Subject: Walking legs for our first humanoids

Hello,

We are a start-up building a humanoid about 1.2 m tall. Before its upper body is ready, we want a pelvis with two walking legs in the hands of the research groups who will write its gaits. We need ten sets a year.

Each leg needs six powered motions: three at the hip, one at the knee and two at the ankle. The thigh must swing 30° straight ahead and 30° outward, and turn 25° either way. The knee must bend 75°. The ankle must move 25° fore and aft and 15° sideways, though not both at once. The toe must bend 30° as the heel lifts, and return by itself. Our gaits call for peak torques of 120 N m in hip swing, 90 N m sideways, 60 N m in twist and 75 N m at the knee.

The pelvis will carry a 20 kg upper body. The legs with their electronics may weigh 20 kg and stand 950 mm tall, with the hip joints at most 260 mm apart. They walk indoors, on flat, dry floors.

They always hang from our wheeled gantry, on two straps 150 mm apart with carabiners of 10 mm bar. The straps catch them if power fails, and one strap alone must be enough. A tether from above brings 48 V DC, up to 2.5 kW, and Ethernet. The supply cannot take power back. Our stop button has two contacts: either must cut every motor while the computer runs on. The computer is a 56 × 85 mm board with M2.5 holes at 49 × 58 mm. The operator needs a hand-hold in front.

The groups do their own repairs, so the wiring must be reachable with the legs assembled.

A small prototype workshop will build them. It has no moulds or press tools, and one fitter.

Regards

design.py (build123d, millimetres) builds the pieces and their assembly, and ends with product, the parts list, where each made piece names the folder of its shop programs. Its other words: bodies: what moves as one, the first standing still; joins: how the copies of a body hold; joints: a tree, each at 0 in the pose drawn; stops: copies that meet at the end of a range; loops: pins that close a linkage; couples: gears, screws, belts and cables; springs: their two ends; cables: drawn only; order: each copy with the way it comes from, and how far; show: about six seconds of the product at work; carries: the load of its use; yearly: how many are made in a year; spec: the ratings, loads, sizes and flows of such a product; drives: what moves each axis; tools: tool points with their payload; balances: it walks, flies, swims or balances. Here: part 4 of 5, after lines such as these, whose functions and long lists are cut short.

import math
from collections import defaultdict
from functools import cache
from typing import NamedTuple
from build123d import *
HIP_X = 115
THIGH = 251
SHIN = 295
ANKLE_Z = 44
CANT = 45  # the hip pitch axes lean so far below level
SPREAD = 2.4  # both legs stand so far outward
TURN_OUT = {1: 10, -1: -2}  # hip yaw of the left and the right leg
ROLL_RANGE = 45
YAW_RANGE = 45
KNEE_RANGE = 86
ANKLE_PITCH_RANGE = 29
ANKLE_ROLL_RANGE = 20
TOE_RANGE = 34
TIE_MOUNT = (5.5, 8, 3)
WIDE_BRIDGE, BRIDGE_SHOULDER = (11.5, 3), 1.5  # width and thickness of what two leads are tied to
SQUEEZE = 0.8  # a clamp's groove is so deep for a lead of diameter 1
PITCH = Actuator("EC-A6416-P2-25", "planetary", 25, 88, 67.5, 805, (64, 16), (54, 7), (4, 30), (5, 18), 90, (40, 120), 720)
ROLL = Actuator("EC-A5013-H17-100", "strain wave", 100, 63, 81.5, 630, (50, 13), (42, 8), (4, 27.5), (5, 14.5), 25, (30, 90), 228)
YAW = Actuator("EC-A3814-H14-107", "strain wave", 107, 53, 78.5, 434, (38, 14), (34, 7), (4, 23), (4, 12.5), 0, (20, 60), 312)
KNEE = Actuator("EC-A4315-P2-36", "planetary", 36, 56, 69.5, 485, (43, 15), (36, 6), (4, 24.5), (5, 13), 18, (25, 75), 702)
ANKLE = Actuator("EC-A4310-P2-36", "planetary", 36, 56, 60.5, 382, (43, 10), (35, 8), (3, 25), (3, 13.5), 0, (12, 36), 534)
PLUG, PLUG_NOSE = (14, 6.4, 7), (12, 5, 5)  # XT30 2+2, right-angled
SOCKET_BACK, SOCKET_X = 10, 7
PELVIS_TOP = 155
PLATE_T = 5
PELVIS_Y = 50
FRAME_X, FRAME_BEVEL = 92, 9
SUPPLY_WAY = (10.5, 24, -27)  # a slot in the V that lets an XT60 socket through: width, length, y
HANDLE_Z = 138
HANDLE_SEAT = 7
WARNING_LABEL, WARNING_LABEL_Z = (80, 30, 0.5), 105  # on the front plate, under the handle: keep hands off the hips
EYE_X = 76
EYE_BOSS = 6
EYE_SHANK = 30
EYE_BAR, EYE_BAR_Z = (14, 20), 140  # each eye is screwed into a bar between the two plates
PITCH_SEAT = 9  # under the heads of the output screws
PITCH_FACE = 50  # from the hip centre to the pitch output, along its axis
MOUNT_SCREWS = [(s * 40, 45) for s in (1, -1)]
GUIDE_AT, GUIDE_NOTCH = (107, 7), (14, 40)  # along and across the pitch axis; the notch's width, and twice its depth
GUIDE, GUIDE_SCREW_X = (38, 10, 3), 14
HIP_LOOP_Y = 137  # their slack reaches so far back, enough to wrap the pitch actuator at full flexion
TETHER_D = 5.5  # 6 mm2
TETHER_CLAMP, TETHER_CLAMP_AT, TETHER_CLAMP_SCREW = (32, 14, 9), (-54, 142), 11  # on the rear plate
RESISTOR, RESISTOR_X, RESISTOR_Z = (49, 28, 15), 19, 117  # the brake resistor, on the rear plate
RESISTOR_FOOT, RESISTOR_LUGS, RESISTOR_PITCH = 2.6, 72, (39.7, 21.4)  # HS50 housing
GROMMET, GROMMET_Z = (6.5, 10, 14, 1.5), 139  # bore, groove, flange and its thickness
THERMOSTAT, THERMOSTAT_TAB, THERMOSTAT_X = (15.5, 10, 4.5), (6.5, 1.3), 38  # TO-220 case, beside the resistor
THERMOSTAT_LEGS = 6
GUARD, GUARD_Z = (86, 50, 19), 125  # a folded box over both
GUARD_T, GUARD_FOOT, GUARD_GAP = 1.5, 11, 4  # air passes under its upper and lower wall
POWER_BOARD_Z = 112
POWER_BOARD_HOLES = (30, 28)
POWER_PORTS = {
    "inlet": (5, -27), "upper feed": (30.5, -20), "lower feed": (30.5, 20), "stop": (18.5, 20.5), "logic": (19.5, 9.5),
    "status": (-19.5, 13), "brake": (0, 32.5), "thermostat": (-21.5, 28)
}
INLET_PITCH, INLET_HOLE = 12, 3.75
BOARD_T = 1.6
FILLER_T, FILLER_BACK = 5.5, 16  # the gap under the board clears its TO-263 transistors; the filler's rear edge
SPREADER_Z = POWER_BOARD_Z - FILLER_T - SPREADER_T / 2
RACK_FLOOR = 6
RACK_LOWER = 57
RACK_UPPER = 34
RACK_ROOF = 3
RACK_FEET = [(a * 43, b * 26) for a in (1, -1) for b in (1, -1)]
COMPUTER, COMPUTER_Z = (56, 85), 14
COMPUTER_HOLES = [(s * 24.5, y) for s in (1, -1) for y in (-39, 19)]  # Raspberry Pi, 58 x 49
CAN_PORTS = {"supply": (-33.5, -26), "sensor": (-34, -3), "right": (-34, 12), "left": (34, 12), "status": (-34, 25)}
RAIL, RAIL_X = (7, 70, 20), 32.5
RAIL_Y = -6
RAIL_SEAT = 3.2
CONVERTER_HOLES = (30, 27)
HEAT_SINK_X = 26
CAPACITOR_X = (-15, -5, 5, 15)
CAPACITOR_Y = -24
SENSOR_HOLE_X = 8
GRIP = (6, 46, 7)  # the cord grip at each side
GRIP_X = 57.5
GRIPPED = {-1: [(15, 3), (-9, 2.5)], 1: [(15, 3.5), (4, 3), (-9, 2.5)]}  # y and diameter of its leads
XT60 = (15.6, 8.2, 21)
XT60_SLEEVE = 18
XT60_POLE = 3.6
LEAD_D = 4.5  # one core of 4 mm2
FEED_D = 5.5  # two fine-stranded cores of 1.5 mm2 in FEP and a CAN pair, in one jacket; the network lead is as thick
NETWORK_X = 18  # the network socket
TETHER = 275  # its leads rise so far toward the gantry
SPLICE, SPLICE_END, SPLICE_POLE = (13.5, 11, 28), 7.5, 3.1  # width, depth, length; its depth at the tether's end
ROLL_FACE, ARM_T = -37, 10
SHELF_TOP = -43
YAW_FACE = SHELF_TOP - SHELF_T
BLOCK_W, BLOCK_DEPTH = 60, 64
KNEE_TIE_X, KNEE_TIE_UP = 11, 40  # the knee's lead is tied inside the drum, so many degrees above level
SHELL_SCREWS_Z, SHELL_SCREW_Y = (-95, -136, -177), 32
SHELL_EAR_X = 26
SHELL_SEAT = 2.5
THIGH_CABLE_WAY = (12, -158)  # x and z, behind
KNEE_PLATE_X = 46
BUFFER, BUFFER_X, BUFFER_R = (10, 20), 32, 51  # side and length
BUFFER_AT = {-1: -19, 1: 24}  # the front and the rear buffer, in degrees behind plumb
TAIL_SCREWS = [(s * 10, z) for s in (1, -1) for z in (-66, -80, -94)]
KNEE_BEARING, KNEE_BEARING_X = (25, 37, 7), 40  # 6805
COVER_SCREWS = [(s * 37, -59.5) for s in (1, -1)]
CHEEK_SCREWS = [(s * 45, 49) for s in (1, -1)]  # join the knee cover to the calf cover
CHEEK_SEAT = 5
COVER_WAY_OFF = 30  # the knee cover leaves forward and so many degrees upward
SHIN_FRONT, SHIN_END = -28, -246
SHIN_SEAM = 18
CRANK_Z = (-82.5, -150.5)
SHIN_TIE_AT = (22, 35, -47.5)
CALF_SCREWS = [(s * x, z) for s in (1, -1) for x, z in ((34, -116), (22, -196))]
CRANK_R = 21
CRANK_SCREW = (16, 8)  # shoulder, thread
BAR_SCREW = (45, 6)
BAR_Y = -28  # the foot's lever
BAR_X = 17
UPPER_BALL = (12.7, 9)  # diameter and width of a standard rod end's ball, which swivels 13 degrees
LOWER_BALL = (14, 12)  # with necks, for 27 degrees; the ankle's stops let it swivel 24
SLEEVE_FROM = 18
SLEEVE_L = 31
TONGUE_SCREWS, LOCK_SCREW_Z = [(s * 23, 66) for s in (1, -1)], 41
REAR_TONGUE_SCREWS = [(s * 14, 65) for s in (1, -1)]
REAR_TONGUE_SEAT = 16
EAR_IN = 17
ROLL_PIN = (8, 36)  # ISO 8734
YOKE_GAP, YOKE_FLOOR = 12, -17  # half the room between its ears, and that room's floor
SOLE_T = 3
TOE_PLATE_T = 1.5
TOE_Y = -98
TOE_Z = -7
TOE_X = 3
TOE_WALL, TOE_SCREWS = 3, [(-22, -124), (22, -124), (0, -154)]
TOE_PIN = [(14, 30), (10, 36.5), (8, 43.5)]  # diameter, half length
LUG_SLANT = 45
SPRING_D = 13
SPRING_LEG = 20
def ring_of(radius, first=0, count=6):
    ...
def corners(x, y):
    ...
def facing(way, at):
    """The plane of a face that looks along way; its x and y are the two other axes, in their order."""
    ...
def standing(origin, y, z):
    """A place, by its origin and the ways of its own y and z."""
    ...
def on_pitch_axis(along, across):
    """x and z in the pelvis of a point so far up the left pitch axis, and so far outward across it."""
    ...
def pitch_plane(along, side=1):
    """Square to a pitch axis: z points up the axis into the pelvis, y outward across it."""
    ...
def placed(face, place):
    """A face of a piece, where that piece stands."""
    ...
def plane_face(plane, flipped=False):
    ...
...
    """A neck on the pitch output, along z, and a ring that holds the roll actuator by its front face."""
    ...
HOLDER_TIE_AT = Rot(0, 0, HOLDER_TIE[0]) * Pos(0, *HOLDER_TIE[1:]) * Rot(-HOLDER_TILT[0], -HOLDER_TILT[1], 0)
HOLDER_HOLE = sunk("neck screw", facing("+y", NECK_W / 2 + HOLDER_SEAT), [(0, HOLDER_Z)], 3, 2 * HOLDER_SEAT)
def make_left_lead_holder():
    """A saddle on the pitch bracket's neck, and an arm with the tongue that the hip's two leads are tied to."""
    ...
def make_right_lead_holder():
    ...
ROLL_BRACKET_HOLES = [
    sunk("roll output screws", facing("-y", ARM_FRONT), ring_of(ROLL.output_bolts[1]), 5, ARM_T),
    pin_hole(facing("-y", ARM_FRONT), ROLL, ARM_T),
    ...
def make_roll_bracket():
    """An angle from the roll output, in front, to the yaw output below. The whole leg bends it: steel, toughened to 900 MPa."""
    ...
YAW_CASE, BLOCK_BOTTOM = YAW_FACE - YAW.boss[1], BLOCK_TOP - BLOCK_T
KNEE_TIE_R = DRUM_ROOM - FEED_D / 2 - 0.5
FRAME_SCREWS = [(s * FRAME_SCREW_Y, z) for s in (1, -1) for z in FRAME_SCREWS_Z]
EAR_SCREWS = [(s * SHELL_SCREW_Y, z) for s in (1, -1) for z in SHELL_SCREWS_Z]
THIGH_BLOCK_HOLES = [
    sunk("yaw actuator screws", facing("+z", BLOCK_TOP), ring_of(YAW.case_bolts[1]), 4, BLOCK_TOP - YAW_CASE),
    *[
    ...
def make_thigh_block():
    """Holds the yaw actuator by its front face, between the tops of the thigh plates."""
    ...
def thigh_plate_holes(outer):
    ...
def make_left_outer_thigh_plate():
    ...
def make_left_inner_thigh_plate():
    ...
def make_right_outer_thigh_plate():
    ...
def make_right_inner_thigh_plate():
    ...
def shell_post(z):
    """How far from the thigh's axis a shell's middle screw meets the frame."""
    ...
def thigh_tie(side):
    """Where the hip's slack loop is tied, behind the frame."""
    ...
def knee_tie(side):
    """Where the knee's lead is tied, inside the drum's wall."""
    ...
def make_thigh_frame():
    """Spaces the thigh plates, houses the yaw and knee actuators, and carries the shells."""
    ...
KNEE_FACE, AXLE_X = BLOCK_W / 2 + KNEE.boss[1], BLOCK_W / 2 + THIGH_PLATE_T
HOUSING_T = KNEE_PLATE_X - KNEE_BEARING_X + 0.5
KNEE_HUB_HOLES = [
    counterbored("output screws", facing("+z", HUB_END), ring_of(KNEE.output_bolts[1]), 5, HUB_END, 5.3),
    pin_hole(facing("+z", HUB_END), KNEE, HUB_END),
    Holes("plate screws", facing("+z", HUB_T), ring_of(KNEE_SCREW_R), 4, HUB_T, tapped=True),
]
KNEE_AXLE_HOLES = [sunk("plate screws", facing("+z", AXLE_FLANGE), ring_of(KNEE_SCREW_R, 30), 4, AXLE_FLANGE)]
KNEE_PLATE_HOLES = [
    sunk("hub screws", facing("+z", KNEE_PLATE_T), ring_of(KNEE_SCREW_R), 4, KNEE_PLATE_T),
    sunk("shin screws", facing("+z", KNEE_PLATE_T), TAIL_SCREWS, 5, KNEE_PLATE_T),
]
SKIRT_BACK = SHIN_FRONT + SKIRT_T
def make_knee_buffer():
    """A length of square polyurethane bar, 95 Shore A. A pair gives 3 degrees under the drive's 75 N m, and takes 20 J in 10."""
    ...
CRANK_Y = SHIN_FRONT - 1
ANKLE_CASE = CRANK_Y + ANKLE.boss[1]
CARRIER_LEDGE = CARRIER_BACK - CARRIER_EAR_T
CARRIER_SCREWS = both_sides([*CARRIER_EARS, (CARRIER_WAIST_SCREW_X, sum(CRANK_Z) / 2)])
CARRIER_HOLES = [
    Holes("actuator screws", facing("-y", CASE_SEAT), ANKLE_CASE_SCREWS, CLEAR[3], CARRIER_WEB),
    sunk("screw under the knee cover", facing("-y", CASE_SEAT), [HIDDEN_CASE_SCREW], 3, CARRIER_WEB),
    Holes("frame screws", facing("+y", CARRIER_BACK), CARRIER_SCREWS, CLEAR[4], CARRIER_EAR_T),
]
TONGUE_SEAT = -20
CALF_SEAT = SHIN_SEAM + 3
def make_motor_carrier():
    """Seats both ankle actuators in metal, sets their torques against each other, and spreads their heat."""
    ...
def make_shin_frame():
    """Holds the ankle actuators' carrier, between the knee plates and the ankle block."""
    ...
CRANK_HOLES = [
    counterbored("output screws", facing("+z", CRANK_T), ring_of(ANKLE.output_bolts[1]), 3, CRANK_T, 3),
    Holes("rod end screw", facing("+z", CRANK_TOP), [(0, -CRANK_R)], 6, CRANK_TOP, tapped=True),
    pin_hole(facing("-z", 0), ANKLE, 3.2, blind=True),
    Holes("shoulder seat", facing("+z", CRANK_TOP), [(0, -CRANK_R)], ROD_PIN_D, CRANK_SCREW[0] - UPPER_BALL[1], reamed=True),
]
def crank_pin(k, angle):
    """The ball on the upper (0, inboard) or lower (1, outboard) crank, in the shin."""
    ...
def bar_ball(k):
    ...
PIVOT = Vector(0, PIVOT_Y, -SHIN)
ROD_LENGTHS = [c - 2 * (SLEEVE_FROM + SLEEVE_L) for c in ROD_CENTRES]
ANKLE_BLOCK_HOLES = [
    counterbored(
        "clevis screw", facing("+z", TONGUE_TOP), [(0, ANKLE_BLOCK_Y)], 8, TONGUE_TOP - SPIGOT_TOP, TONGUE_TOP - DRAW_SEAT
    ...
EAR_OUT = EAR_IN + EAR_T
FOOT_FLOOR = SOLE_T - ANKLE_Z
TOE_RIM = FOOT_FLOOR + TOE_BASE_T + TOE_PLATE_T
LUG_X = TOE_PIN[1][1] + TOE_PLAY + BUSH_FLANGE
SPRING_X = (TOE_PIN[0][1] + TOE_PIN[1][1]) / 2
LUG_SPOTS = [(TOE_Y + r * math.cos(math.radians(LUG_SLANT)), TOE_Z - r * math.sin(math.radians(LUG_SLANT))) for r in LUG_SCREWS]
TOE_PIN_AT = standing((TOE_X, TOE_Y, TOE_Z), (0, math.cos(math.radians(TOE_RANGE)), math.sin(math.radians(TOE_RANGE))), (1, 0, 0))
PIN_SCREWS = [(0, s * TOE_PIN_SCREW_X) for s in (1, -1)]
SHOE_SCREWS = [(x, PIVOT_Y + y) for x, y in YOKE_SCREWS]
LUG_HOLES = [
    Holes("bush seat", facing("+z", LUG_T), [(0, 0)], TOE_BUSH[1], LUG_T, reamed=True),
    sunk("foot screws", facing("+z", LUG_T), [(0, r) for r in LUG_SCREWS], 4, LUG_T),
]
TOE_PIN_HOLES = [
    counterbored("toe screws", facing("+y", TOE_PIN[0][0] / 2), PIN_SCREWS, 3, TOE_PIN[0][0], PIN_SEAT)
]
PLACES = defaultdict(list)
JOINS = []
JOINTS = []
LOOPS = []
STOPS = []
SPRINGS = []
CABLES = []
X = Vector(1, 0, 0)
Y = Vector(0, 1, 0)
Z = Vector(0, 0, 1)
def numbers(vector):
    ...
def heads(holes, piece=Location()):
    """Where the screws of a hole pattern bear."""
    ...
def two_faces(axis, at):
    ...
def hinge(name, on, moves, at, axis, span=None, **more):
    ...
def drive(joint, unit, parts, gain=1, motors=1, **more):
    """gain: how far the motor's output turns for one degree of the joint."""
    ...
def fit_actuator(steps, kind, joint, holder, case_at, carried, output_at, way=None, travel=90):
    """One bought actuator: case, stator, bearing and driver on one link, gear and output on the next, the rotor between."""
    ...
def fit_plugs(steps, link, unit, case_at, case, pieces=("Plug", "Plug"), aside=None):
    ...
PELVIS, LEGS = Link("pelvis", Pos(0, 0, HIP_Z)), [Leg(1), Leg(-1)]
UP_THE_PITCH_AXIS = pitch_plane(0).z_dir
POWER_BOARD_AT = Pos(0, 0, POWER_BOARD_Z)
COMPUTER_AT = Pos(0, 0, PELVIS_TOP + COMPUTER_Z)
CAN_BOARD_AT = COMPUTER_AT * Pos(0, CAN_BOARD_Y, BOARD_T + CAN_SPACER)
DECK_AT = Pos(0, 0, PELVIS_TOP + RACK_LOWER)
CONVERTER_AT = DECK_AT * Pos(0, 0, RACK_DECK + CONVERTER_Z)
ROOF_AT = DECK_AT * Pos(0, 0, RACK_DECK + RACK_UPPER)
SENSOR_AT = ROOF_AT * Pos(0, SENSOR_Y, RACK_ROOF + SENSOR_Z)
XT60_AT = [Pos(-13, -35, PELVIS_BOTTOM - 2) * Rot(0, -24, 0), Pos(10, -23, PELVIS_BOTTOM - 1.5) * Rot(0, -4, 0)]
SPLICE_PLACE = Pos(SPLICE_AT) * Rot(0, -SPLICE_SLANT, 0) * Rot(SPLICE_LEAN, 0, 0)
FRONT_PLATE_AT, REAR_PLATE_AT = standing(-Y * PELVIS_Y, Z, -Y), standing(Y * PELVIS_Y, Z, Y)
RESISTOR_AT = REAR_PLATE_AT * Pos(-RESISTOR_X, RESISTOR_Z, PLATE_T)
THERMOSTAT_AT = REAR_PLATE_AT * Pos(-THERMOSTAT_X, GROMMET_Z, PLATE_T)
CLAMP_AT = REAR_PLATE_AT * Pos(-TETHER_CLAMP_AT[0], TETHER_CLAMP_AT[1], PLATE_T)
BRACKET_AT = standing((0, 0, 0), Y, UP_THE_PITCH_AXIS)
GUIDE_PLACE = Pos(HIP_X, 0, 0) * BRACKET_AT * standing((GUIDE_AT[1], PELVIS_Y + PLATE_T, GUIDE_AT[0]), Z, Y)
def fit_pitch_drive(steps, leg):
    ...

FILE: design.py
def fit_pelvis(steps):
    frame = PELVIS.fit(steps, "Pelvis frame")
    for face in two_faces("y", PELVIS_Y):
        PELVIS.inserts(steps, frame, 4, face.spots(FRAME_INSERTS))
    for face in two_faces("x", FRAME_X):
        PELVIS.inserts(steps, frame, 4, face.spots(SIDE_SCREWS))
    for side in (1, -1):
        PELVIS.inserts(steps, frame, 5, plane_face(pitch_plane(MOUNT_BACK, side), flipped=True).spots(MOUNT_SCREWS))
    eyes, board_screws = facing("+z", PELVIS_TOP + EYE_BOSS).spots([(s * EYE_X, 0) for s in (1, -1)]), corners(*POWER_BOARD_HOLES)
    PELVIS.inserts(steps, frame, 3, facing("+z", PELVIS_TOP).spots(RACK_FEET) + facing("+z", POWER_BOARD_Z).spots(board_screws))
    for leg in LEGS:
        fit_pitch_drive(steps, leg)
    for leg in LEGS:
        leg.pelvis.fit(steps, "Eye bar", Pos(EYE_X, 0, EYE_BAR_Z) * Rot(0, 0, 90 - 90 * leg.side), Y, 2 * PELVIS_Y + 5)
    rear, front, inner = REAR_PLATE_AT, FRONT_PLATE_AT, []
    plate = PELVIS.fit(inner, "Rear pelvis plate", rear)
    spreader = PELVIS.fit(inner, "Heat spreader", Pos(0, 0, SPREADER_Z), -Y, 20)
    PELVIS.screws(inner, "ISO10642", 4, 12, heads(REAR_PLATE_HOLES[1], rear))
    JOINS.append([PELVIS.fit(inner, "Grommet", rear * Pos(0, GROMMET_Z, 0), travel=12), plate, "snap"])
    PELVIS.fit(inner, "Brake resistor", RESISTOR_AT, travel=20)
    PELVIS.screws(inner, "ISO4762", 3, 8, [RESISTOR_AT * spot for spot in facing("+z", RESISTOR_FOOT).spots(RESISTOR_SCREWS)])
    PELVIS.fit(inner, "Thermostat", THERMOSTAT_AT, travel=20)
    PELVIS.screws(inner, "ISO4762", 3, 6, [THERMOSTAT_AT * Pos(0, 0, THERMOSTAT_TAB[1])])
    guard = rear * Pos(-RESISTOR_X, GUARD_Z, PLATE_T)
    PELVIS.fit(inner, "Resistor guard", guard * Pos(0, 0, GUARD[2]) * Rot(180, 0, 0), Y, 25)
    PELVIS.screws(inner, "ISO4762", 3, 6, [guard * spot for spot in facing("+z", GUARD_T).spots(GUARD_SCREWS)])
    PELVIS.group(steps, "rear plate", inner, Y, 2 * PELVIS_Y + 5)
    inner = []
    plate = PELVIS.fit(inner, "Pelvis plate", front)
    sign = PELVIS.fit(inner, "Warning label", front * Pos(0, WARNING_LABEL_Z, PLATE_T), travel=20)
    JOINS.append([sign, plate, "glue"])
    PELVIS.fit(inner, "Handle", front * Pos(0, HANDLE_Z, PLATE_T))
    PELVIS.screws(
        inner, "ISO4762", 6, 20, [spot * Pos(0, 0, HANDLE_SEAT) for spot in heads(PELVIS_PLATE_HOLES[1], front)], black=True
    )
    PELVIS.several(
        inner, "Lock nut M6", [spot * Pos(0, 0, -PLATE_T) * Rot(180, 0, 0) for spot in heads(PELVIS_PLATE_HOLES[1], front)], 12
    )
    PELVIS.group(steps, "front plate", inner, -Y, 40)
    for at in (rear, front):
        PELVIS.screws(steps, "ISO10642", 4, 12, heads(PELVIS_PLATE_HOLES[0], at))
    filler = PELVIS.copy("Gap filler", POWER_BOARD_AT * Pos(0, 0, -FILLER_T))
    steps.append({"put": [filler], "in_place": "poured"})
    JOINS.append([filler, spreader, "glue"])
    PELVIS.fit(steps, "Power board", POWER_BOARD_AT)
    PELVIS.screws(steps, "ISO4762", 3, 6, facing("+z", POWER_BOARD_Z + BOARD_T).spots(board_screws))
    for leg in LEGS:
        guide = leg.pelvis.fit(steps, "Lead guide", GUIDE_PLACE, travel=20)
        leg.pelvis.screws(steps, "ISO4762", 3, 8, [GUIDE_PLACE * spot for spot in facing("+z", GUIDE[2]).spots(GUIDE_SCREWS)])
        leg.pelvis.tie(steps, guide, GUIDE_PLACE * GUIDE_TIE_AT, "Wide cable tie")
    for face in two_faces("x", FRAME_X):
        PELVIS.screws(steps, "ISO4762", 4, 8, face.spots(SIDE_SCREWS))
    PELVIS.several(steps, "Lifting eye", eyes, EYE_SHANK + 3)
    for spot in reversed(XT60_AT):
        socket = PELVIS.fit(steps, "XT60 socket", spot, -Z, 40)
        JOINS.append([PELVIS.fit(steps, "XT60 plug", spot, -Plane(spot).z_dir, 10), socket, "press"])
    PELVIS.fit(steps, "Splice", SPLICE_PLACE, -Plane(SPLICE_PLACE).z_dir, 20)
    PELVIS.fit(steps, "Tether clamp", CLAMP_AT, travel=20)
    PELVIS.screws(
        steps, "ISO4762", 4, 14, [CLAMP_AT * spot for spot in facing("+z", TETHER_CLAMP[2]).spots(CLAMP_SCREWS)]
    )


def fit_rack(steps):
    top, inner = Pos(0, 0, PELVIS_TOP), []
    base = PELVIS.fit(inner, "Rack base", top)
    PELVIS.inserts(inner, base, 3, facing("+z", PELVIS_TOP + RACK_LOWER).spots(RACK_POSTS))
    PELVIS.inserts(inner, base, 2.5, facing("+z", PELVIS_TOP + COMPUTER_Z).spots(COMPUTER_HOLES))
    for s in (1, -1):
        rail, at = [], top * Pos(s * RAIL_X, RAIL_Y, RACK_FLOOR)
        PELVIS.inserts(rail, PELVIS.fit(rail, "Computer rail", at), 3, [at * spot for spot in facing("-z", 0).spots(RAIL_SCREWS)])
        PELVIS.group(inner, f"rail {1 + (s < 0)}", rail, Z, 60)
        PELVIS.screws(inner, "ISO4762", 3, 8, [at * spot for spot in facing("-z", RAIL_SEAT - RACK_FLOOR).spots(RAIL_SCREWS)])
    for face in two_faces("x", GRIP_X):
        PELVIS.inserts(inner, base, 3, [top * spot for spot in face.spots(GRIP_SCREWS)])
    PELVIS.group(steps, "rack base", inner, Z, 70)
    for s, face in zip((1, -1), two_faces("x", GRIP_X + GRIP[0])):
        PELVIS.fit(steps, "Cord grip", top * standing((s * GRIP_X, GRIP_Y, GRIP[2] / 2), Z, X * s), Z, 20)
        PELVIS.screws(steps, "ISO4762", 3, 10, [top * spot for spot in face.spots(GRIP_SCREWS)], black=True)
    PELVIS.screws(steps, "ISO4762", 3, 8, facing("+z", PELVIS_TOP + RACK_FLOOR - 3).spots(RACK_FEET))
    PELVIS.fit(steps, "Computer", COMPUTER_AT)
    PELVIS.several(steps, "Board spacer", [COMPUTER_AT * spot for spot in facing("+z", BOARD_T).spots(COMPUTER_HOLES)], 10)
    PELVIS.fit(steps, "CAN board", CAN_BOARD_AT)
    PELVIS.screws(steps, "ISO4762", 2.5, 6, [CAN_BOARD_AT * spot for spot in facing("+z", BOARD_T).spots(CAN_BOARD_HOLES)])
    inner, screws = [], corners(*CONVERTER_HOLES)
    PELVIS.inserts(
        inner, PELVIS.fit(inner, "Rack deck", DECK_AT), 3, [CONVERTER_AT * spot for spot in facing("+z", 0).spots(screws)]
    )
    parts = [PELVIS.copy("Converter", CONVERTER_AT)]
    parts += [
        PELVIS.copy("Converter heat sink", CONVERTER_AT * Pos(s * HEAT_SINK_X, 0, BOARD_T) * Rot(0, 0, 90 - 90 * s))
        for s in (1, -1)
    ]
    parts += [PELVIS.copy("Converter capacitor", CONVERTER_AT * Pos(x, CAPACITOR_Y, BOARD_T)) for x in CAPACITOR_X]
    inner.append(PELVIS.step(parts, Z, 50))
    PELVIS.screws(inner, "ISO4762", 3, 6, [CONVERTER_AT * spot for spot in facing("+z", BOARD_T).spots(screws)])
    PELVIS.group(steps, "rack deck", inner, Z, 30)
    inner, screws = [], [(s * SENSOR_HOLE_X, 0) for s in (1, -1)]
    roof = PELVIS.fit(inner, "Rack roof", ROOF_AT)
    PELVIS.inserts(inner, roof, 2.5, [SENSOR_AT * spot for spot in facing("+z", 0).spots(screws)])
    PELVIS.fit(inner, "Inertial sensor", SENSOR_AT, travel=20)
    PELVIS.screws(inner, "ISO4762", 2.5, 6, [SENSOR_AT * spot for spot in facing("+z", BOARD_T).spots(screws)])
    PELVIS.group(steps, "rack roof", inner, Z, 45)
    PELVIS.screws(steps, "ISO4762", 3, 12, [ROOF_AT * spot for spot in facing("+z", RACK_ROOF - RACK_UPPER).spots(RACK_POSTS)])
    PELVIS.tie(steps, roof, ROOF_AT * NETWORK_TIE)


def fit_hip(steps, leg):
    hip, arm, thigh, bracket = leg.hip, leg.arm, leg.thigh, BRACKET_AT
    hip.fit(steps, "Pitch bracket", bracket, -UP_THE_PITCH_AXIS, 30)
    hip.screws(
        steps, "ISO4762", 5, 16,
        [bracket * spot for spot in facing("-z", PITCH_FACE - PITCH_SEAT).spots(ring_of(PITCH.output_bolts[1]))]
    )
    case_at = Rot(0, -CANT, 0) * standing(Y * ROLL_FACE, Z, -Y)
    parts = fit_actuator(steps, "Hip roll", leg.joint("hip roll"), hip, case_at, arm, standing(Y * ROLL_FACE, Z, -Y), Y, 100)
    hip.screws(steps, "ISO10642", 4, 12, heads(PITCH_BRACKET_HOLES[0], bracket))
    leg.plugs["roll"] = fit_plugs(steps, hip, ROLL, case_at, parts["case"], ("Plug",))
    holder = hip.fit(steps, f"{leg.hand} lead holder", bracket, Y, 25)
    hip.screws(steps, "ISO10642", 3, 10, heads(HOLDER_HOLE, bracket), sunk_by=10)
    hip.tie(steps, holder, bracket * HOLDER_TIE_AT, "Wide cable tie")
    inner, case_at = [], Pos(0, 0, YAW_FACE)
    parts = fit_actuator(inner, "Hip yaw", leg.joint("hip yaw"), thigh, case_at, arm, case_at)
    leg.block, leg.yaw = thigh.fit(inner, "Thigh block", travel=40), (case_at, parts["case"])
    thigh.screws(inner, "ISO10642", 4, 12, heads(THIGH_BLOCK_HOLES[0]))
    arm.fit(inner, "Roll bracket", travel=20)
    arm.screws(inner, "ISO4762", 4, 18, facing("+z", SHELF_TOP).spots(ring_of(YAW.output_bolts[1])))
    steps += [
        {"group": leg.joint("yaw drive"), "steps": inner},
        {"put": ["@" + leg.joint("yaw drive")], "path": [numbers(arm.way(-Y * 3.2)), numbers(arm.way(-Z * 80))]}
    ]
    arm.screws(steps, "ISO10642", 5, 16, heads(ROLL_BRACKET_HOLES[0]))
    hinge(leg.joint("hip roll"), hip, arm, Y * (ROLL_CASE + 4), -Y, (-ROLL_RANGE - SPREAD, ROLL_RANGE - SPREAD))
    # The three ranges are the drives'. The CAN board's processor is to couple them, by limits still to be written, and to stop
    # the thigh 2 degrees before its shells reach the pelvis or the leads: at 29 degrees of inward yaw, at 35 of flexion straight
    # ahead (43 with the toes turned out by 10), and at 20 of inward roll with the toes turned out.
    hinge(
        leg.joint("hip yaw"), arm, thigh, Z * (YAW_CASE - 4), Z, (-YAW_RANGE - TURN_OUT[leg.side], YAW_RANGE - TURN_OUT[leg.side])
    )


def fit_thigh(steps, leg):
    thigh, inner = leg.thigh, []
    frame = thigh.fit(inner, "Thigh frame")
    for face in two_faces("x", BLOCK_W / 2):
        thigh.inserts(inner, frame, 4, face.spots(FRAME_SCREWS))
    for face in two_faces("x", SHELL_EAR_X):
        thigh.inserts(inner, frame, 3, face.spots(EAR_SCREWS))
    for way, s in (("+y", 1), ("-y", -1)):
        thigh.inserts(inner, frame, 3, [facing(way, s * shell_post(z)).spots([(0, z)])[0] for z in SHELL_SCREWS_Z])
    case_at = standing((KNEE_FACE, 0, -THIGH), Y, X)
    parts = fit_actuator(inner, "Knee", leg.joint("knee"), thigh, case_at, leg.shin, standing(X * KNEE_FACE, Z, X), X, 80)
    plates = {outer: standing((s * BLOCK_W / 2, 0, -THIGH), Z, X * s) for outer, s in ((True, 1), (False, -1))}
    for outer, at in plates.items():
        thigh.fit(inner, f"{leg.hand} {'outer' if outer else 'inner'} thigh plate", at, travel=20)
        thigh.screws(
            inner, "ISO10642", 4, 12, heads(thigh_plate_holes(outer)[1], at) + heads(thigh_plate_holes(outer)[2], at) * outer
        )
    thigh.group(steps, leg.joint("thigh core"), inner, -Z, 100)
    for outer, at in plates.items():
        thigh.dowels(steps, leg.block, heads(thigh_plate_holes(outer)[3], at))
        thigh.screws(steps, "ISO10642", 5, 14, heads(thigh_plate_holes(outer)[0], at))
    leg.plugs["yaw"] = fit_plugs(steps, thigh, YAW, *leg.yaw, aside=-Y * 60)
    leg.plugs["knee"] = fit_plugs(steps, thigh, KNEE, case_at, parts["case"])
    thigh.tie(steps, frame, thigh_tie(-1))
    thigh.tie(steps, frame, knee_tie(-1))
    hinge(leg.joint("knee"), thigh, leg.shin, (BLOCK_W / 2 - 4, 0, -THIGH), X, (0, KNEE_RANGE))


def fit_ankle_bushes(steps, link, host, piece, at, axis, ear, way):
    """Two flanged bushes are pressed into a pair of ears from between them."""
    for s in (1, -1):
        bush = link.copy(piece, at * standing(axis * s * ear, Z, axis * s))
        steps.append({"put": [bush], "path": [numbers(link.way(axis * s * -10)), numbers(link.way(way * 35))]})
        JOINS.append([bush, host, "press"])


def fit_shin(steps, leg):
    shin, inner, ankle = leg.shin, [], Pos(0, 0, -SHIN)
    frame = shin.fit(inner, "Shin frame")
    for face in two_faces("x", KNEE_PLATE_X):
        shin.inserts(inner, frame, 5, face.spots(TAIL_SCREWS))
    shin.inserts(inner, frame, 3, facing("-y", SKIRT_BACK).spots(COVER_SCREWS))
    shin.inserts(inner, frame, 3, facing("+y", SHIN_SEAM).spots(CALF_SCREWS))
    shin.inserts(inner, frame, 4, facing("+y", CARRIER_LEDGE).spots(CARRIER_SCREWS))
    for way, degrees in BUFFER_AT.items():
        for s in (1, -1):
            at = Rot(degrees, 0, 0) * standing((s * BUFFER_X, -way * BUFFER[1] / 2, -BUFFER_R), Z, Y * way)
            JOINS.append([shin.fit(inner, "Knee buffer", at, travel=25), frame, "glue"])
    shin.fit(inner, "Motor carrier", way=Y, travel=70)
    shin.screws(inner, "ISO4762", 4, 12, heads(CARRIER_HOLES[2]), sunk_by=30)
    # Both 36 N m ankle motors work both axes: rods that move together pitch the foot, opposed they roll it.
    # Each axis has its full torque and range only while the other asks for none, and names one of the two motors
    axes = [leg.joint("ankle pitch"), leg.joint("ankle roll")]
    for k, (crank, lever) in enumerate(zip(leg.cranks, (-BAR_Y, BAR_X))):
        case_at = standing((0, CRANK_Y, CRANK_Z[k]), Z, -Y)
        parts = fit_actuator(inner, "Ankle", crank.name, shin, case_at, crank, crank_place(leg, k), Y, 80)
        drive(axes[k], ANKLE, parts, lever / CRANK_R, 2, **{"with": axes[1 - k]})
        leg.plugs[crank.name] = fit_plugs(inner, shin, ANKLE, case_at, parts["case"], ("Plug", "End plug" if k else "Plug"))
    shin.screws(inner, "ISO4762", 3, 10, heads(CARRIER_HOLES[0]), sunk_by=3)
    shin.screws(inner, "ISO10642", 3, 10, heads(CARRIER_HOLES[1]))
    fork = []
    fit_ankle_bushes(fork, shin, shin.fit(fork, "Ankle clevis", Pos(PIVOT)), "Pitch bush", Pos(PIVOT), X, EAR_IN, -Z)
    shin.fit(fork, "Ankle block", ankle, travel=25)
    shin.screws(fork, "ISO7380", 4, 12, heads(ANKLE_BLOCK_HOLES[2], ankle))
    shin.screws(fork, "ISO4762", 8, 25, heads(ANKLE_BLOCK_HOLES[0], ankle))
    shin.group(inner, leg.joint("ankle fork"), fork, -Z, 35)
    shin.screws(inner, "ISO4762", 4, 16, [ankle * spot for spot in facing("-y", TONGUE_SEAT).spots(TONGUE_SCREWS)])
    shin.screws(
        inner, "ISO4762", 5, 16, [ankle * spot for spot in facing("+y", REAR_TONGUE_SEAT).spots(REAR_TONGUE_SCREWS)], black=True
    )
    shin.group(steps, leg.joint("shin core"), inner, -Z, 60)
    shin.tie(steps, frame, Pos(SHIN_TIE_AT))


def fit_knee(steps, leg):
    """The hub drives the outer knee plate; the inner plate rides on the bearing."""
    thigh, shin = leg.thigh, leg.shin
    hub, axle = standing(X * KNEE_FACE, Z, X), standing((-AXLE_X, 0, -THIGH), Z, -X)
    shin.fit(steps, "Knee hub", hub, travel=25)
    shin.screws(steps, "ISO4762", 5, 16, heads(KNEE_HUB_HOLES[0], hub))
    thigh.fit(steps, "Knee axle", axle, travel=25)
    thigh.screws(steps, "ISO10642", 4, 8, heads(KNEE_AXLE_HOLES[0], axle), sunk_by=15)
    inner, bearing = [], standing(-X * KNEE_BEARING_X, Z, -X)
    housing = shin.fit(inner, "Knee bearing housing", standing(X * (HOUSING_T - KNEE_PLATE_X), Z, -X))
    rings = [shin.copy("Knee bearing outer ring", bearing), thigh.copy("Knee bearing inner ring", Pos(0, 0, -THIGH) * bearing)]
    inner.append(shin.step(rings, X, 15))
    JOINS.append([rings[0], housing, "press"])
    shin.group(steps, leg.joint("knee bearing"), inner, -X, 25)
    for s in (1, -1):
        at = standing(X * s * KNEE_PLATE_X, Z, X * s)
        shin.fit(steps, "Knee plate", at, travel=20)
        shin.screws(steps, "ISO10642", 4, 12, heads(KNEE_PLATE_HOLES[0], at))
        shin.screws(steps, "ISO10642", 5, 16, heads(KNEE_PLATE_HOLES[1], at))


def crank_place(leg, k):
    centre = Vector(0, CRANK_Y, CRANK_Z[k])
    arm = crank_pin(k, leg.crank_angle(k)) - centre
    return standing(centre, Vector(-arm.X, 0, -arm.Z).normalized(), -Y)


def fit_ankle(steps, leg):
    shin, cross, foot, inner = leg.shin, leg.cross, leg.yoke, []
    middle = cross.fit(steps, "Ankle cross", way=-Z, travel=30)
    cross.fit(steps, "Pitch pin", standing((0, 0, 0), Y, X), travel=2 * EAR_OUT + 2)
    fit_ankle_bushes(inner, foot, foot.fit(inner, "Foot yoke"), "Roll bush", Location(), Y, YOKE_GAP, Z)
    cross.group(steps, leg.joint("yoke"), inner, -Z, 45)
    JOINS.append([cross.fit(steps, "Roll pin", standing(-Y * ROLL_PIN[1] / 2, Z, Y), travel=55), middle, "press"])
    hinge(
        leg.joint("ankle pitch"), shin, cross, PIVOT, X, (-ANKLE_PITCH_RANGE - leg.ankle_pitch, ANKLE_PITCH_RANGE - leg.ankle_pitch)
    )
    hinge(
        leg.joint("ankle roll"), cross, foot, (0, 0, 0), Y,
        (-ANKLE_ROLL_RANGE - leg.ankle_roll, ANKLE_ROLL_RANGE - leg.ankle_roll)
    )
    for k, crank in enumerate(leg.cranks):
        crank.fit(steps, "Bright crank" if k and leg.side < 0 else "Crank", crank_place(leg, k), travel=15)
        crank.screws(steps, "ISO4762", 3, 12, heads(CRANK_HOLES[0], crank_place(leg, k)))
        hinge(crank.name, shin, crank, (0, ANKLE_CASE + 4, CRANK_Z[k]), -Y)
    for k, (crank, rod) in enumerate(zip(leg.cranks, leg.rods)):
        fit_rod(steps, leg, k, crank, rod)
    outer, inner = [standing(bar_ball(k), Z, X * s) * Pos(0, 0, LOWER_BALL[1] / 2) for k, s in ((1, 1), (0, -1))]
    foot.fit(steps, "Bar screw", outer, travel=sum(BAR_SCREW) + 2)
    foot.fit(steps, "Jam nut M6", inner, travel=10)


def fit_rod(steps, leg, k, crank, rod):
    """A black rod, a bright sleeve on each end, and two rod ends a quarter turn apart, locked by thin nuts."""
    top, bottom, inner, s = crank_pin(k, leg.crank_angle(k)), leg.bar_ball(k), [], 2 * k - 1
    up = (top - bottom).normalized()
    square = lambda v: (v - up * v.dot(up)).normalized()
    ends = [standing(top, square(Y), up), standing(bottom, square(X), -up)]
    balls = [("Upper", crank, standing(top, Z, -Y)), ("Lower", leg.yoke, standing(bar_ball(k), Z, X * s))]
    rod.fit(inner, "Short rod" if k else "Long rod", ends[0] * Pos(0, 0, -SLEEVE_FROM - SLEEVE_L - ROD_LENGTHS[k]))
    for end, (level, link, ball) in zip(ends, balls):
        rod.fit(inner, "Rod sleeve", end * Pos(0, 0, -SLEEVE_FROM - SLEEVE_L), travel=16)
        eye = [{"put": [rod.copy(f"{level} rod end", end), link.copy(f"{level} rod end ball", ball)]}]
        rod.fit(eye, "Jam nut M6", end * Pos(0, 0, -SLEEVE_FROM), -Plane(end).z_dir, 20)
        rod.group(inner, f"{link.name} end of the {rod.name}", eye, Plane(end).z_dir, 20)
    rod.group(steps, rod.name + " set", inner, -Y, 40)
    crank.fit(steps, "Crank screw", balls[0][2] * Pos(0, 0, UPPER_BALL[1] / 2), travel=sum(CRANK_SCREW) + 2)
    JOINTS.append(
        {
            "name": rod.name, "type": "ball", "on": crank.name, "moves": rod.name, "at": numbers(rod.point(top)),
            "axis": numbers(rod.way(up))
        }
    )
    LOOPS.append(
        {"between": [rod.name, leg.foot.name], "type": "ball", "at": numbers(rod.point(bottom)), "axis": numbers(rod.way(up))}
    )


def fit_foot(steps, leg):
    foot, toe, inner, tip = leg.foot, leg.toe, [], []
    shoe = foot.fit(inner, f"{leg.hand} foot")
    for s, way in ((1, "+x"), (-1, "-x")):
        foot.inserts(inner, shoe, 4, facing(way, TOE_X + s * LUG_X).spots(LUG_SPOTS))
    cap, screws = toe.fit(tip, f"{leg.hand} toe cap"), [(TOE_X + x, y) for x, y in TOE_SCREWS]
    toe.inserts(tip, cap, 3, facing("-z", TOE_RIM).spots(screws))
    toe.inserts(tip, cap, 3, placed(facing("+y", -TOE_PIN[0][0] / 2 - 0.2), TOE_PIN_AT).spots(PIN_SCREWS))
    toe.fit(tip, "Toe plate", Pos(TOE_X, 0, TOE_RIM - TOE_PLATE_T), -Z, 10)
    base = toe.fit(tip, "Toe base", Pos(TOE_X, 0, FOOT_FLOOR), -Z, 10)
    toe.screws(tip, "ISO10642", 3, 16, facing("-z", FOOT_FLOOR).spots(screws))
    JOINS.append([toe.fit(tip, "Toe sole", Pos(TOE_X, 0, -ANKLE_Z), -Z, 10), base, "glue"])
    arbor = []
    toe.fit(arbor, "Toe pin", TOE_PIN_AT)
    for s in (1, -1):
        middle = Vector(TOE_X + s * SPRING_X, TOE_Y, TOE_Z)
        spring = toe.fit(arbor, "Toe spring", Pos(middle), X * s, 20)
        SPRINGS.append(
            {
                "copy": spring, "from": [foot.name, numbers(foot.point(middle + Vector(0, SPRING_LEG, -SPRING_D / 2)))],
                "to": [toe.name, numbers(toe.point(middle + Vector(0, -SPRING_LEG, -SPRING_D / 2)))]
            }
        )
    toe.group(tip, leg.joint("toe pin and springs"), arbor, Plane(TOE_PIN_AT).y_dir, 45)
    toe.screws(tip, "ISO4762", 3, 16, heads(TOE_PIN_HOLES[0], TOE_PIN_AT))
    toe.group(inner, leg.joint("toe set"), tip, -Y, 40)
    for s in (1, -1):
        lug, slant = [], math.radians(LUG_SLANT)
        at = standing((TOE_X + s * LUG_X, TOE_Y, TOE_Z), (0, math.cos(slant), -math.sin(slant)), X * s)
        names = [foot.fit(lug, "Toe lug", at), foot.fit(lug, "Toe bush", at, -X * s, 12)]
        JOINS.append([*names, "press"])
        foot.group(inner, leg.joint(f"toe lug {1 + (s < 0)}"), lug, X * s, 20)
        foot.screws(inner, "ISO10642", 4, 14, heads(LUG_HOLES[1], at))
    foot.group(steps, leg.joint("shoe"), inner, -Z, 90)
    foot.screws(steps, "ISO10642", 5, 16, facing("-z", FOOT_FLOOR).spots(SHOE_SCREWS))
    JOINS.append(
        [foot.fit(steps, "Foot sole", Pos(0, 0, SOLE_T / 2 - ANKLE_Z) * Rot(0, 90 - 90 * leg.side, 0), -Z, 10), shoe, "glue"]
    )
    # The toe bends as the heel leaves the floor
    hinge(leg.joint("toe"), foot, toe, (TOE_X, TOE_Y, TOE_Z), X, (-TOE_RANGE, 0), lifted=True)
    STOPS.extend(
        [
            {"joint": leg.joint("toe"), "at": 0, "between": [base, shoe]},
            {"joint": leg.joint("toe"), "at": -TOE_RANGE, "between": [cap, shoe]}
        ]
    )


def fit_covers(steps, leg):
    """Each cover comes off by its own screws, with the leg whole."""
    thigh, shin, inner, slant = leg.thigh, leg.shin, [], math.radians(COVER_WAY_OFF)
    for name, way, s in (("rear", "+y", 1), ("front", "-y", -1)):
        thigh.fit(steps, f"{leg.hand} {name} shell", way=Y * s, travel=90)
        thigh.screws(
            steps, "ISO4762", 3, 8, [facing(way, s * (shell_post(z) + SHELL_SEAT)).spots([(0, z)])[0] for z in SHELL_SCREWS_Z],
            sunk_by=5, black=True
        )
    for face in two_faces("x", SHELL_EAR_X + SHELL_SEAT):
        thigh.screws(steps, "ISO4762", 3, 8, face.spots(EAR_SCREWS), sunk_by=20, black=True)
    shin.inserts(inner, shin.fit(inner, "Knee cover"), 3, facing("+y", 0).spots(CHEEK_SCREWS))
    way_off = [numbers(shin.way(Vector(0, -math.cos(slant), math.sin(slant)) * 9)), numbers(shin.way(-Y * 70))]
    steps += [{"group": leg.joint("knee cover"), "steps": inner}, {"put": ["@" + leg.joint("knee cover")], "path": way_off}]
    shin.screws(steps, "ISO10642", 3, 8, facing("-y", SHIN_FRONT - 0.3).spots(COVER_SCREWS))
    shin.fit(steps, "Calf cover", way=Y, travel=70)
    shin.screws(steps, "ISO4762", 3, 8, facing("+y", CALF_SEAT).spots(CALF_SCREWS), sunk_by=20, black=True)
    shin.screws(steps, "ISO4762", 3, 10, facing("+y", CHEEK_SEAT).spots(CHEEK_SCREWS), sunk_by=30, black=True)


ORDER = []
fit_pelvis(ORDER)
fit_rack(ORDER)
for each in LEGS:
    for stage in (fit_hip, fit_thigh, fit_shin, fit_knee, fit_ankle, fit_foot, fit_covers):
        stage(ORDER, each)

# ================================================================ cables
def cable(d, finish, *runs):
    """Each run is a link and points in it; a point may be paired with the cable's heading there."""
    stops = [(link, *(stop if len(tuple(stop)) == 2 else (stop, None))) for link, *points in runs for stop in points]
    places = [link.point(at) for link, at, _ in stops]
    chords = [(b - a).normalized() for a, b in zip(places, places[1:])]
    ways = [
        link.way(way) if way is not None else sum(chords[max(k - 1, 0):k + 1], Vector()) for k, (link, _, way) in enumerate(stops)
    ]
    CABLES.append(
        {
            "d": d, "finish": finish,
            "through": [[link.name, numbers(at), numbers(way.normalized())] for (link, *_), at, way in zip(stops, places, ways)]
        }
    )


def at_plug(spot, way, leaving=True):
    """Where a cable leaves or enters a plug, on the side that looks along way."""
    plane, way = Plane(spot), Vector(way).normalized()
    reach = sum(abs(way.dot(axis)) * size / 2 for axis, size in zip((plane.x_dir, plane.y_dir, plane.z_dir), PLUG))
    return plane.origin + plane.z_dir * PLUG[2] / 2 + way * reach, way if leaving else -way


def power_port(name, high, shift=(0, 0)):
    return Vector(*POWER_PORTS[name], POWER_BOARD_Z + BOARD_T + high) + Vector(*shift, 0)


def can_port(name, high, shift=(0, 0)):
    return (CAN_BOARD_AT * Pos(*CAN_PORTS[name], BOARD_T + high)).position + Vector(*shift, 0)


def gripped(side, k, way):
    """A lead's two points in the cord grip, going up (1) or down (-1)."""
    y, d = GRIPPED[side][k]
    return [(Vector(side * (GRIP_X - SQUEEZE * d / 2), y, PELVIS_TOP + z), Z * way) for z in (0, GRIP[2])[::way]]


def tied(place, beside=0):
    """A lead's two points on a tie mount, against the mount's z."""
    return [((place * Pos(beside, 0, s * TIE_MOUNT[1] / 2)).position, -Plane(place).z_dir) for s in (1, -1)]


def by_pitch_axis(along, across, y):
    x, z = on_pitch_axis(along, across)
    return Vector(x, y, z)


def by_hip(along, across, y):
    return by_pitch_axis(along, across, y) - X * HIP_X


def by_knee(x, radius, degrees):
    """A place in the thigh, so many degrees above level behind the knee's axis, and the way round and upward there."""
    turn = Rot(degrees, 0, 0)
    return (Pos(x, 0, -THIGH) * turn * Pos(0, radius, 0)).position, Plane(turn).z_dir


def lay_hip_leads(leg):
    """Two feeds leave the power board: one for hip pitch and roll, one for all below.

    Their slack for the hip's pitch is a loop behind the actuator, tied at both ends and farther out than the shells reach.
    """
    pelvis, hip, thigh, down, outward = leg.pelvis, leg.hip, leg.thigh, -UP_THE_PITCH_AXIS, Plane(BRACKET_AT).x_dir
    plug, notch, half = PITCH_FACE + PITCH.length - SOCKET_BACK, PELVIS_Y - 4, FEED_D / 2 + 0.1
    roll, yaw = leg.plugs["roll"][0], min(leg.plugs["yaw"], key=lambda spot: spot.position.X)
    feed = lambda name, x, y: [
        (power_port(name, 11), Z), (power_port(name, 20), Z), ((power_port(name, 34) + Vector(x, y, 148)) / 2, None), ((x, y, 133), -Z)
    ]
    hip_loop = lambda off: [
        *tied(GUIDE_PLACE * GUIDE_TIE_AT, -off), (by_pitch_axis(80, 8 + off, HIP_LOOP_Y - 26), Y),
        (by_pitch_axis(80, -18, HIP_LOOP_Y + off), -outward), (by_pitch_axis(83, -48 - off, HIP_LOOP_Y - 28), -Y),
        (by_pitch_axis(86, -50 - off, 52), -Y + down * 0.3)
    ]
    hip_end = lambda off: tied(BRACKET_AT * HOLDER_TIE_AT, -off)
    cable(
        FEED_D, SLEEVE,
        (
            pelvis, *feed("upper feed", 16, -notch), ((16, -notch, 107), -Z), (by_pitch_axis(131, -1, -notch), down),
            (by_pitch_axis(plug + PLUG[1] / 2, -1, -notch), down)
        )
    )
    cable(
        2.5, SLEEVE,
        (
            pelvis, (can_port("left", 7), Z), (44.5, 1, 205), ((55, -3, 193), -Z), *gripped(1, -1, -1), (50, -20, 140),
            (39, -41, 131), (27, -notch, 116), ((24.5, -notch, 104), -Z), (by_pitch_axis(128, 5, -notch), down),
            (by_pitch_axis(plug + PLUG[1] / 2, 5, -notch), down)
        )
    )
    cable(
        FEED_D, SLEEVE,
        (pelvis, (by_pitch_axis(plug - 1.5, GUIDE_AT[1] - half, PELVIS_Y - 3), down + Y), *hip_loop(-half)),
        (hip, *hip_end(-half), (by_hip(48, -23, 41.6), outward + down * 0.6), at_plug(roll, -Plane(roll).x_dir, False))
    )
    loop = [(-53, 46, -26), (-50, 42, -95), ((-50, 38, -154), -Z), ((-47, 57, -174), Y), ((-30, 76, -167), X)]
    if leg.side < 0:
        loop[:4] = [(-49, 56, -26), (-43, 52, -95), ((-44, 42, -154), -Z), ((-46, 60, -174), Y)]
    cable(
        FEED_D, SLEEVE,
        (
            pelvis, *feed("lower feed", 22.5, notch), ((22.5, notch, 112), -Z),
            *[(by_pitch_axis(along, GUIDE_AT[1] + half, notch), down) for along in (132, 114)], *hip_loop(half)
        ),
        (hip, *hip_end(half)),
        (thigh, *loop, ((-THIGH_CABLE_WAY[0], 58, THIGH_CABLE_WAY[1]), -Y), *tied(thigh_tie(-1)), at_plug(yaw, -Z, False))
    )


def lay_leg_leads(leg):
    """The knee's lead keeps its slack as a rolling loop inside the drum, between a tie there and one on the shin."""
    thigh, shin, x = leg.thigh, leg.shin, SHIN_TIE_AT[0]
    order = lambda name, key: sorted(leg.plugs[name], key=lambda spot: key(spot.position))
    (_, yaw), (knee_out, knee_in) = order("yaw", lambda p: p.X), order("knee", lambda p: p.Z)
    (upper_out, upper_in), (lower_in, _) = order(leg.cranks[0].name, lambda p: p.X), leg.plugs[leg.cranks[1].name]
    downward = lambda *place: (by_knee(*place)[0], -by_knee(*place)[1])
    cable(
        FEED_D, SLEEVE,
        (
            thigh, at_plug(yaw, -Z), (-6, -3, -172), (-20, 0, -200), downward(-23, 35, 55),
            at_plug(knee_in, by_knee(0, 0, KNEE.sockets)[1], False)
        )
    )
    cable(
        FEED_D, SLEEVE,
        (
            thigh, (at_plug(knee_out, X)[0], (1, 0.8, 0.6)), *tied(knee_tie(-1)),
            by_knee(-KNEE_TIE_X, KNEE_TIE_R, 56), (by_knee((x - KNEE_TIE_X) / 2, KNEE_TIE_R - 1, 82)[0], X), downward(x, KNEE_TIE_R, 56),
            downward(x, KNEE_TIE_R, 15)
        ),
        (shin, ((x, 37, -20), -Z), *tied(Pos(SHIN_TIE_AT)), (at_plug(upper_in, Z)[0] + X, (-0.6, 0, -1)))
    )
    cable(FEED_D, SLEEVE, (shin, at_plug(upper_out, -Z), at_plug(lower_in, Z, False)))


def lay_supply():
    """The tether's pair is clamped behind the pelvis and ends below it in a Y, with one XT60 for each leg."""
    splice, (x, z), behind = Plane(SPLICE_PLACE), TETHER_CLAMP_AT, PELVIS_Y + PLATE_T + SQUEEZE * TETHER_D / 2
    for t, finish in ((1, RED), (-1, SLEEVE)):
        clamped = [((x + t * XT60_POLE, behind, z + s * TETHER_CLAMP[1] / 2), -Z) for s in (1, -1)]
        cable(
            TETHER_D, finish,
            (
                PELVIS, ((-33 + t * 3, 58, PELVIS_TOP + TETHER), -Z), (-36 + t * 5, 58, 340), (-16 + t * 3, 58, 275),
                (-27 + t * 3, 59, 222), (-48 + t * 4, 59, 182), *clamped, (-47 + t * 2.6, 62, 110 + t * 1.6),
                (-28 + t * 2.2, 62, 88 + t * 2.2), (-5 + t * 2.8, 61, 58 + t * 1.4), ((2 + t * 3, 61, 22), -Z), (14 + t * 3, 58, -20),
                ((27 + t * 3, 36, -42 + t * 2), (0.1, -1, -0.2)),
                *[(splice.from_local_coords((t * SPLICE_POLE, 0, -SPLICE[2] * k)), splice.z_dir) for k in (1, 0.75)]
            )
        )
        for s, spot in zip((-1, 1), XT60_AT):
            socket, pad = Plane(spot), Vector(s * POWER_PORTS["inlet"][0], POWER_PORTS["inlet"][1] - t * INLET_PITCH / 2, POWER_BOARD_Z)
            slot = [((t * 2.4, SUPPLY_WAY[2] + s * 5.5, z), -Z) for z in (82, 66)]
            cable(LEAD_D, finish, (PELVIS, (pad, -Z), *slot, (socket.from_local_coords((t * 2.4, 0, 0)), -Z)))
            ends = [(socket.from_local_coords((t * XT60_POLE, 0, z - XT60_SLEEVE - XT60[2])), -socket.z_dir) for z in (6, 0)]
            ends += [(splice.from_local_coords((t * SPLICE_POLE, s * LEAD_D / 2, z)), -splice.z_dir) for z in (0, -SPLICE[2] / 4)]
            cable(LEAD_D, finish, (PELVIS, *ends))


def lay_brake_leads():
    """The resistor's two leads and the thermostat's twin lead share the grommet; all their solder joints are sleeved."""
    through = lambda x, z: [((x, PELVIS_Y + y, GROMMET_Z + z), Y) for y in (-4, PLATE_T + GROMMET[3])]
    for t, finish, *way in (
        (1, RED, ((14, 67, 134), X), ((46, 67, 133), X)), (-1, SLEEVE, ((-11, 66, 135), (-1, 0, -1)))
    ):
        lug = (RESISTOR_AT * Pos(-t * RESISTOR_LUGS / 2, 0, RESISTOR[2] / 2)).position
        cable(2.6, finish, (PELVIS, (power_port("brake", 15, (t * 4, 0)), Z), *through(t * 1.4, -1), *way, (lug + Z, -Z)))
    legs = THERMOSTAT_AT * Pos(THERMOSTAT[0] - THERMOSTAT_TAB[0] / 2 + THERMOSTAT_LEGS, 0, THERMOSTAT[2] / 2)
    for t in (1, -1):
        cable(
            1.3, "white rubber",
            (
                PELVIS, (power_port("thermostat", 7, (t, 0)), Z), (power_port("thermostat", 18, (t, 0)), Z), *through(t * 0.7, 1.6),
                ((8, 62, GROMMET_Z + 2 - t), X), ((legs * Pos(0, -t * THERMOSTAT[1] / 4, 0)).position, X)
            )
        )


def lay_pelvis_leads():
    """The stop and network leads come down behind the rack; leads reach the power board through the openings beside it."""
    top = PELVIS_TOP + TETHER
    cable(
        GRIPPED[1][0][1], "white rubber",
        (
            PELVIS, ((-4, 60, top), -Z), (-4, 58, 290), (28, 58, 226), (54, 48, 196), (58, 26, 182), *gripped(1, 0, -1),
            ((44, 14, 143), -X), ((30, 13, 143), -X), (power_port("stop", 16), -Z)
        )
    )
    cable(
        3, SLEEVE,
        (
            PELVIS, (power_port("status", 7), Z), (power_port("status", 13), Z), ((-36, 14, 140), -X), *gripped(-1, 0, 1),
            ((-55, 15, 195), Z), ((-44.5, 16, 206), X), (can_port("status", 7), -Z)
        )
    )
    cable(
        FEED_D, SLEEVE,
        (
            PELVIS, ((6, 56, top), -Z), (10, 54, 320), *tied(ROOF_AT * NETWORK_TIE), ((NETWORK_X, 64, 198), -Z),
            ((NETWORK_X, COMPUTER[1] / 2, PELVIS_TOP + COMPUTER_Z + 8), -Y)
        )
    )
    inlet, outlet = (CONVERTER_AT * Pos(15.5, 25, 7)).position, (CONVERTER_AT * Pos(0, -29.5, BOARD_T)).position
    cable(
        3, SLEEVE,
        (
            PELVIS, (power_port("logic", 11), Z), (power_port("logic", 16), Z), ((36, 5, 141), X), *gripped(1, 1, 1), ((58, 20, 208), Z),
            ((42, 25, inlet.Z), -X), (inlet, -X)
        )
    )
    cable(
        3, RED,
        (
            PELVIS, (outlet, (-0.3, -0.7, 0.65)), (-8, -42, 228), (-21, -54, 225), (-31, -53, 209),
            (can_port("supply", 11, (0, -2)), (-0.1, 0.8, -0.6))
        )
    )
    cable(
        3, SLEEVE,
        (
            PELVIS, (outlet - X * 10, (-0.3, -0.8, 0.5)), (-15, -41, 224), (-23, -51, 218), (-29, -48, 206),
            (can_port("supply", 11, (0, 2)), (-0.2, 0.8, -0.5))
        )
    )
    sensor = (SENSOR_AT * Pos(0, 5.5, 6)).position
    for k, finish in enumerate(("#d9b23a rubber", "#3f8a5a rubber", RED, SLEEVE)):
        y, low = 1.5 * k - 2.25, 0.9 * k
        bow = [
            (-7, y - 24, 282 - low), (-26, y - 22, 288 - low), (low - 54, y - 18, 270 - low), (low - 67, y - 14, 232),
            (-55, y - 12, 208)
        ]
        cable(1.4, finish, (PELVIS, (sensor + Y * y, Z), *bow, (can_port("sensor", 7, (0, y)), (0.8, 0, -0.6))))


SLEEVE, RED = "black rubber", "#d9453a rubber"
lay_supply()
lay_brake_leads()
lay_pelvis_leads()
for each in LEGS:
    lay_hip_leads(each)
    lay_leg_leads(each)


def copies(piece, shape):
    return [place * shape for place in PLACES[piece]]


if __name__ == "__main__":
    assembly = Compound(children=[
        *copies("Pelvis frame", make_pelvis_frame()),  # Pelvis frame
        *copies("Hip pitch case", make_actuator_case(PITCH)),  # Hip pitch case
        *copies("Hip pitch stator", make_actuator_stator(PITCH)),  # Hip pitch stator
        *copies("Hip pitch bearing", make_actuator_bearing(PITCH)),  # Hip pitch bearing
        *copies("Hip pitch driver", make_actuator_driver(PITCH)),  # Hip pitch driver
        *copies("Hip pitch gear", make_actuator_gear(PITCH)),  # Hip pitch gear
        *copies("Hip pitch output", make_actuator_output(PITCH)),  # Hip pitch output
        *copies("Hip pitch rotor", make_actuator_rotor(PITCH)),  # Hip pitch rotor
        *copies("Hip mount", make_hip_mount()),  # Hip mount
        *copies("Plug", make_plug()),  # Plug
        *copies("Power board", make_power_board()),  # Power board
        *copies("Heat spreader", make_heat_spreader()),  # Heat spreader
        *copies("Gap filler", make_gap_filler()),  # Gap filler
        *copies("Pelvis plate", make_pelvis_plate()),  # Pelvis plate
        *copies("Warning label", make_warning_label()),  # Warning label
        *copies("Rear pelvis plate", make_rear_pelvis_plate()),  # Rear pelvis plate
        *copies("Eye bar", make_eye_bar()),  # Eye bar
        *copies("Grommet", make_grommet()),  # Grommet
        *copies("Brake resistor", make_brake_resistor()),  # Brake resistor
        *copies("Thermostat", make_thermostat()),  # Thermostat
        *copies("Resistor guard", make_resistor_guard()),  # Resistor guard
        *copies("Tether clamp", make_tether_clamp()),  # Tether clamp
        *copies("Handle", make_handle()),  # Handle
        *copies("Lock nut M6", make_lock_nut()),  # Lock nut M6
        *copies("Lifting eye", make_lifting_eye()),  # Lifting eye
        *copies("XT60 socket", make_xt60_socket()),  # XT60 socket
        *copies("XT60 plug", make_xt60_plug()),  # XT60 plug
        *copies("Splice", make_splice()),  # Splice
        *copies("Rack base", make_rack_base()),  # Rack base
        *copies("Computer rail", make_computer_rail()),  # Computer rail
        *copies("Cord grip", make_cord_grip()),  # Cord grip
        *copies("Computer", make_computer()),  # Computer
        *copies("Board spacer", make_spacer()),  # Board spacer
        *copies("CAN board", make_can_board()),  # CAN board
        *copies("Rack deck", make_rack_deck()),  # Rack deck
        *copies("Converter", make_converter()),  # Converter
        *copies("Converter heat sink", make_heat_sink()),  # Converter heat sink
        *copies("Converter capacitor", make_capacitor()),  # Converter capacitor
        *copies("Rack roof", make_rack_roof()),  # Rack roof
        *copies("Inertial sensor", make_sensor()),  # Inertial sensor
        *copies("Cable tie", make_cable_tie(TIE_MOUNT[0], TIE_MOUNT[2])),  # Cable tie
        *copies("Wide cable tie", make_cable_tie(*WIDE_BRIDGE)),  # Wide cable tie
        *copies("Lead guide", make_lead_guide()),  # Lead guide
        *copies("Left lead holder", make_left_lead_holder()),  # Left lead holder
        *copies("Right lead holder", make_right_lead_holder()),  # Right lead holder
        *copies("Pitch bracket", make_pitch_bracket()),  # Pitch bracket
        *copies("Hip roll case", make_actuator_case(ROLL)),  # Hip roll case
        *copies("Hip roll stator", make_actuator_stator(ROLL)),  # Hip roll stator
        *copies("Hip roll bearing", make_actuator_bearing(ROLL)),  # Hip roll bearing
        *copies("Hip roll driver", make_actuator_driver(ROLL)),  # Hip roll driver
        *copies("Hip roll gear", make_actuator_gear(ROLL)),  # Hip roll gear
        *copies("Hip roll output", make_actuator_output(ROLL)),  # Hip roll output
        *copies("Hip roll rotor", make_actuator_rotor(ROLL)),  # Hip roll rotor
        *copies("Hip yaw case", make_actuator_case(YAW)),  # Hip yaw case
        *copies("Hip yaw stator", make_actuator_stator(YAW)),  # Hip yaw stator
        *copies("Hip yaw bearing", make_actuator_bearing(YAW)),  # Hip yaw bearing
        *copies("Hip yaw driver", make_actuator_driver(YAW)),  # Hip yaw driver
        *copies("Hip yaw gear", make_actuator_gear(YAW)),  # Hip yaw gear
        *copies("Hip yaw output", make_actuator_output(YAW)),  # Hip yaw output
        *copies("Hip yaw rotor", make_actuator_rotor(YAW)),  # Hip yaw rotor
        *copies("Thigh block", make_thigh_block()),  # Thigh block
        *copies("Roll bracket", make_roll_bracket()),  # Roll bracket
        *copies("Thigh frame", make_thigh_frame()),  # Thigh frame
        *copies("Knee case", make_actuator_case(KNEE)),  # Knee case
        *copies("Knee stator", make_actuator_stator(KNEE)),  # Knee stator
        *copies("Knee bearing", make_actuator_bearing(KNEE)),  # Knee bearing
        *copies("Knee driver", make_actuator_driver(KNEE)),  # Knee driver
        *copies("Knee gear", make_actuator_gear(KNEE)),  # Knee gear
        *copies("Knee output", make_actuator_output(KNEE)),  # Knee output
        *copies("Knee rotor", make_actuator_rotor(KNEE)),  # Knee rotor
        *copies("Left outer thigh plate", make_left_outer_thigh_plate()),  # Left outer thigh plate
        *copies("Left inner thigh plate", make_left_inner_thigh_plate()),  # Left inner thigh plate
        *copies("Right outer thigh plate", make_right_outer_thigh_plate()),  # Right outer thigh plate
        *copies("Right inner thigh plate", make_right_inner_thigh_plate()),  # Right inner thigh plate
        *copies("Shin frame", make_shin_frame()),  # Shin frame
        *copies("Knee buffer", make_knee_buffer()),  # Knee buffer
        *copies("Motor carrier", make_motor_carrier()),  # Motor carrier
        *copies("Ankle case", make_actuator_case(ANKLE)),  # Ankle case
        *copies("Ankle stator", make_actuator_stator(ANKLE)),  # Ankle stator
        *copies("Ankle bearing", make_actuator_bearing(ANKLE)),  # Ankle bearing
        *copies("Ankle driver", make_actuator_driver(ANKLE)),  # Ankle driver
        *copies("Ankle gear", make_actuator_gear(ANKLE)),  # Ankle gear
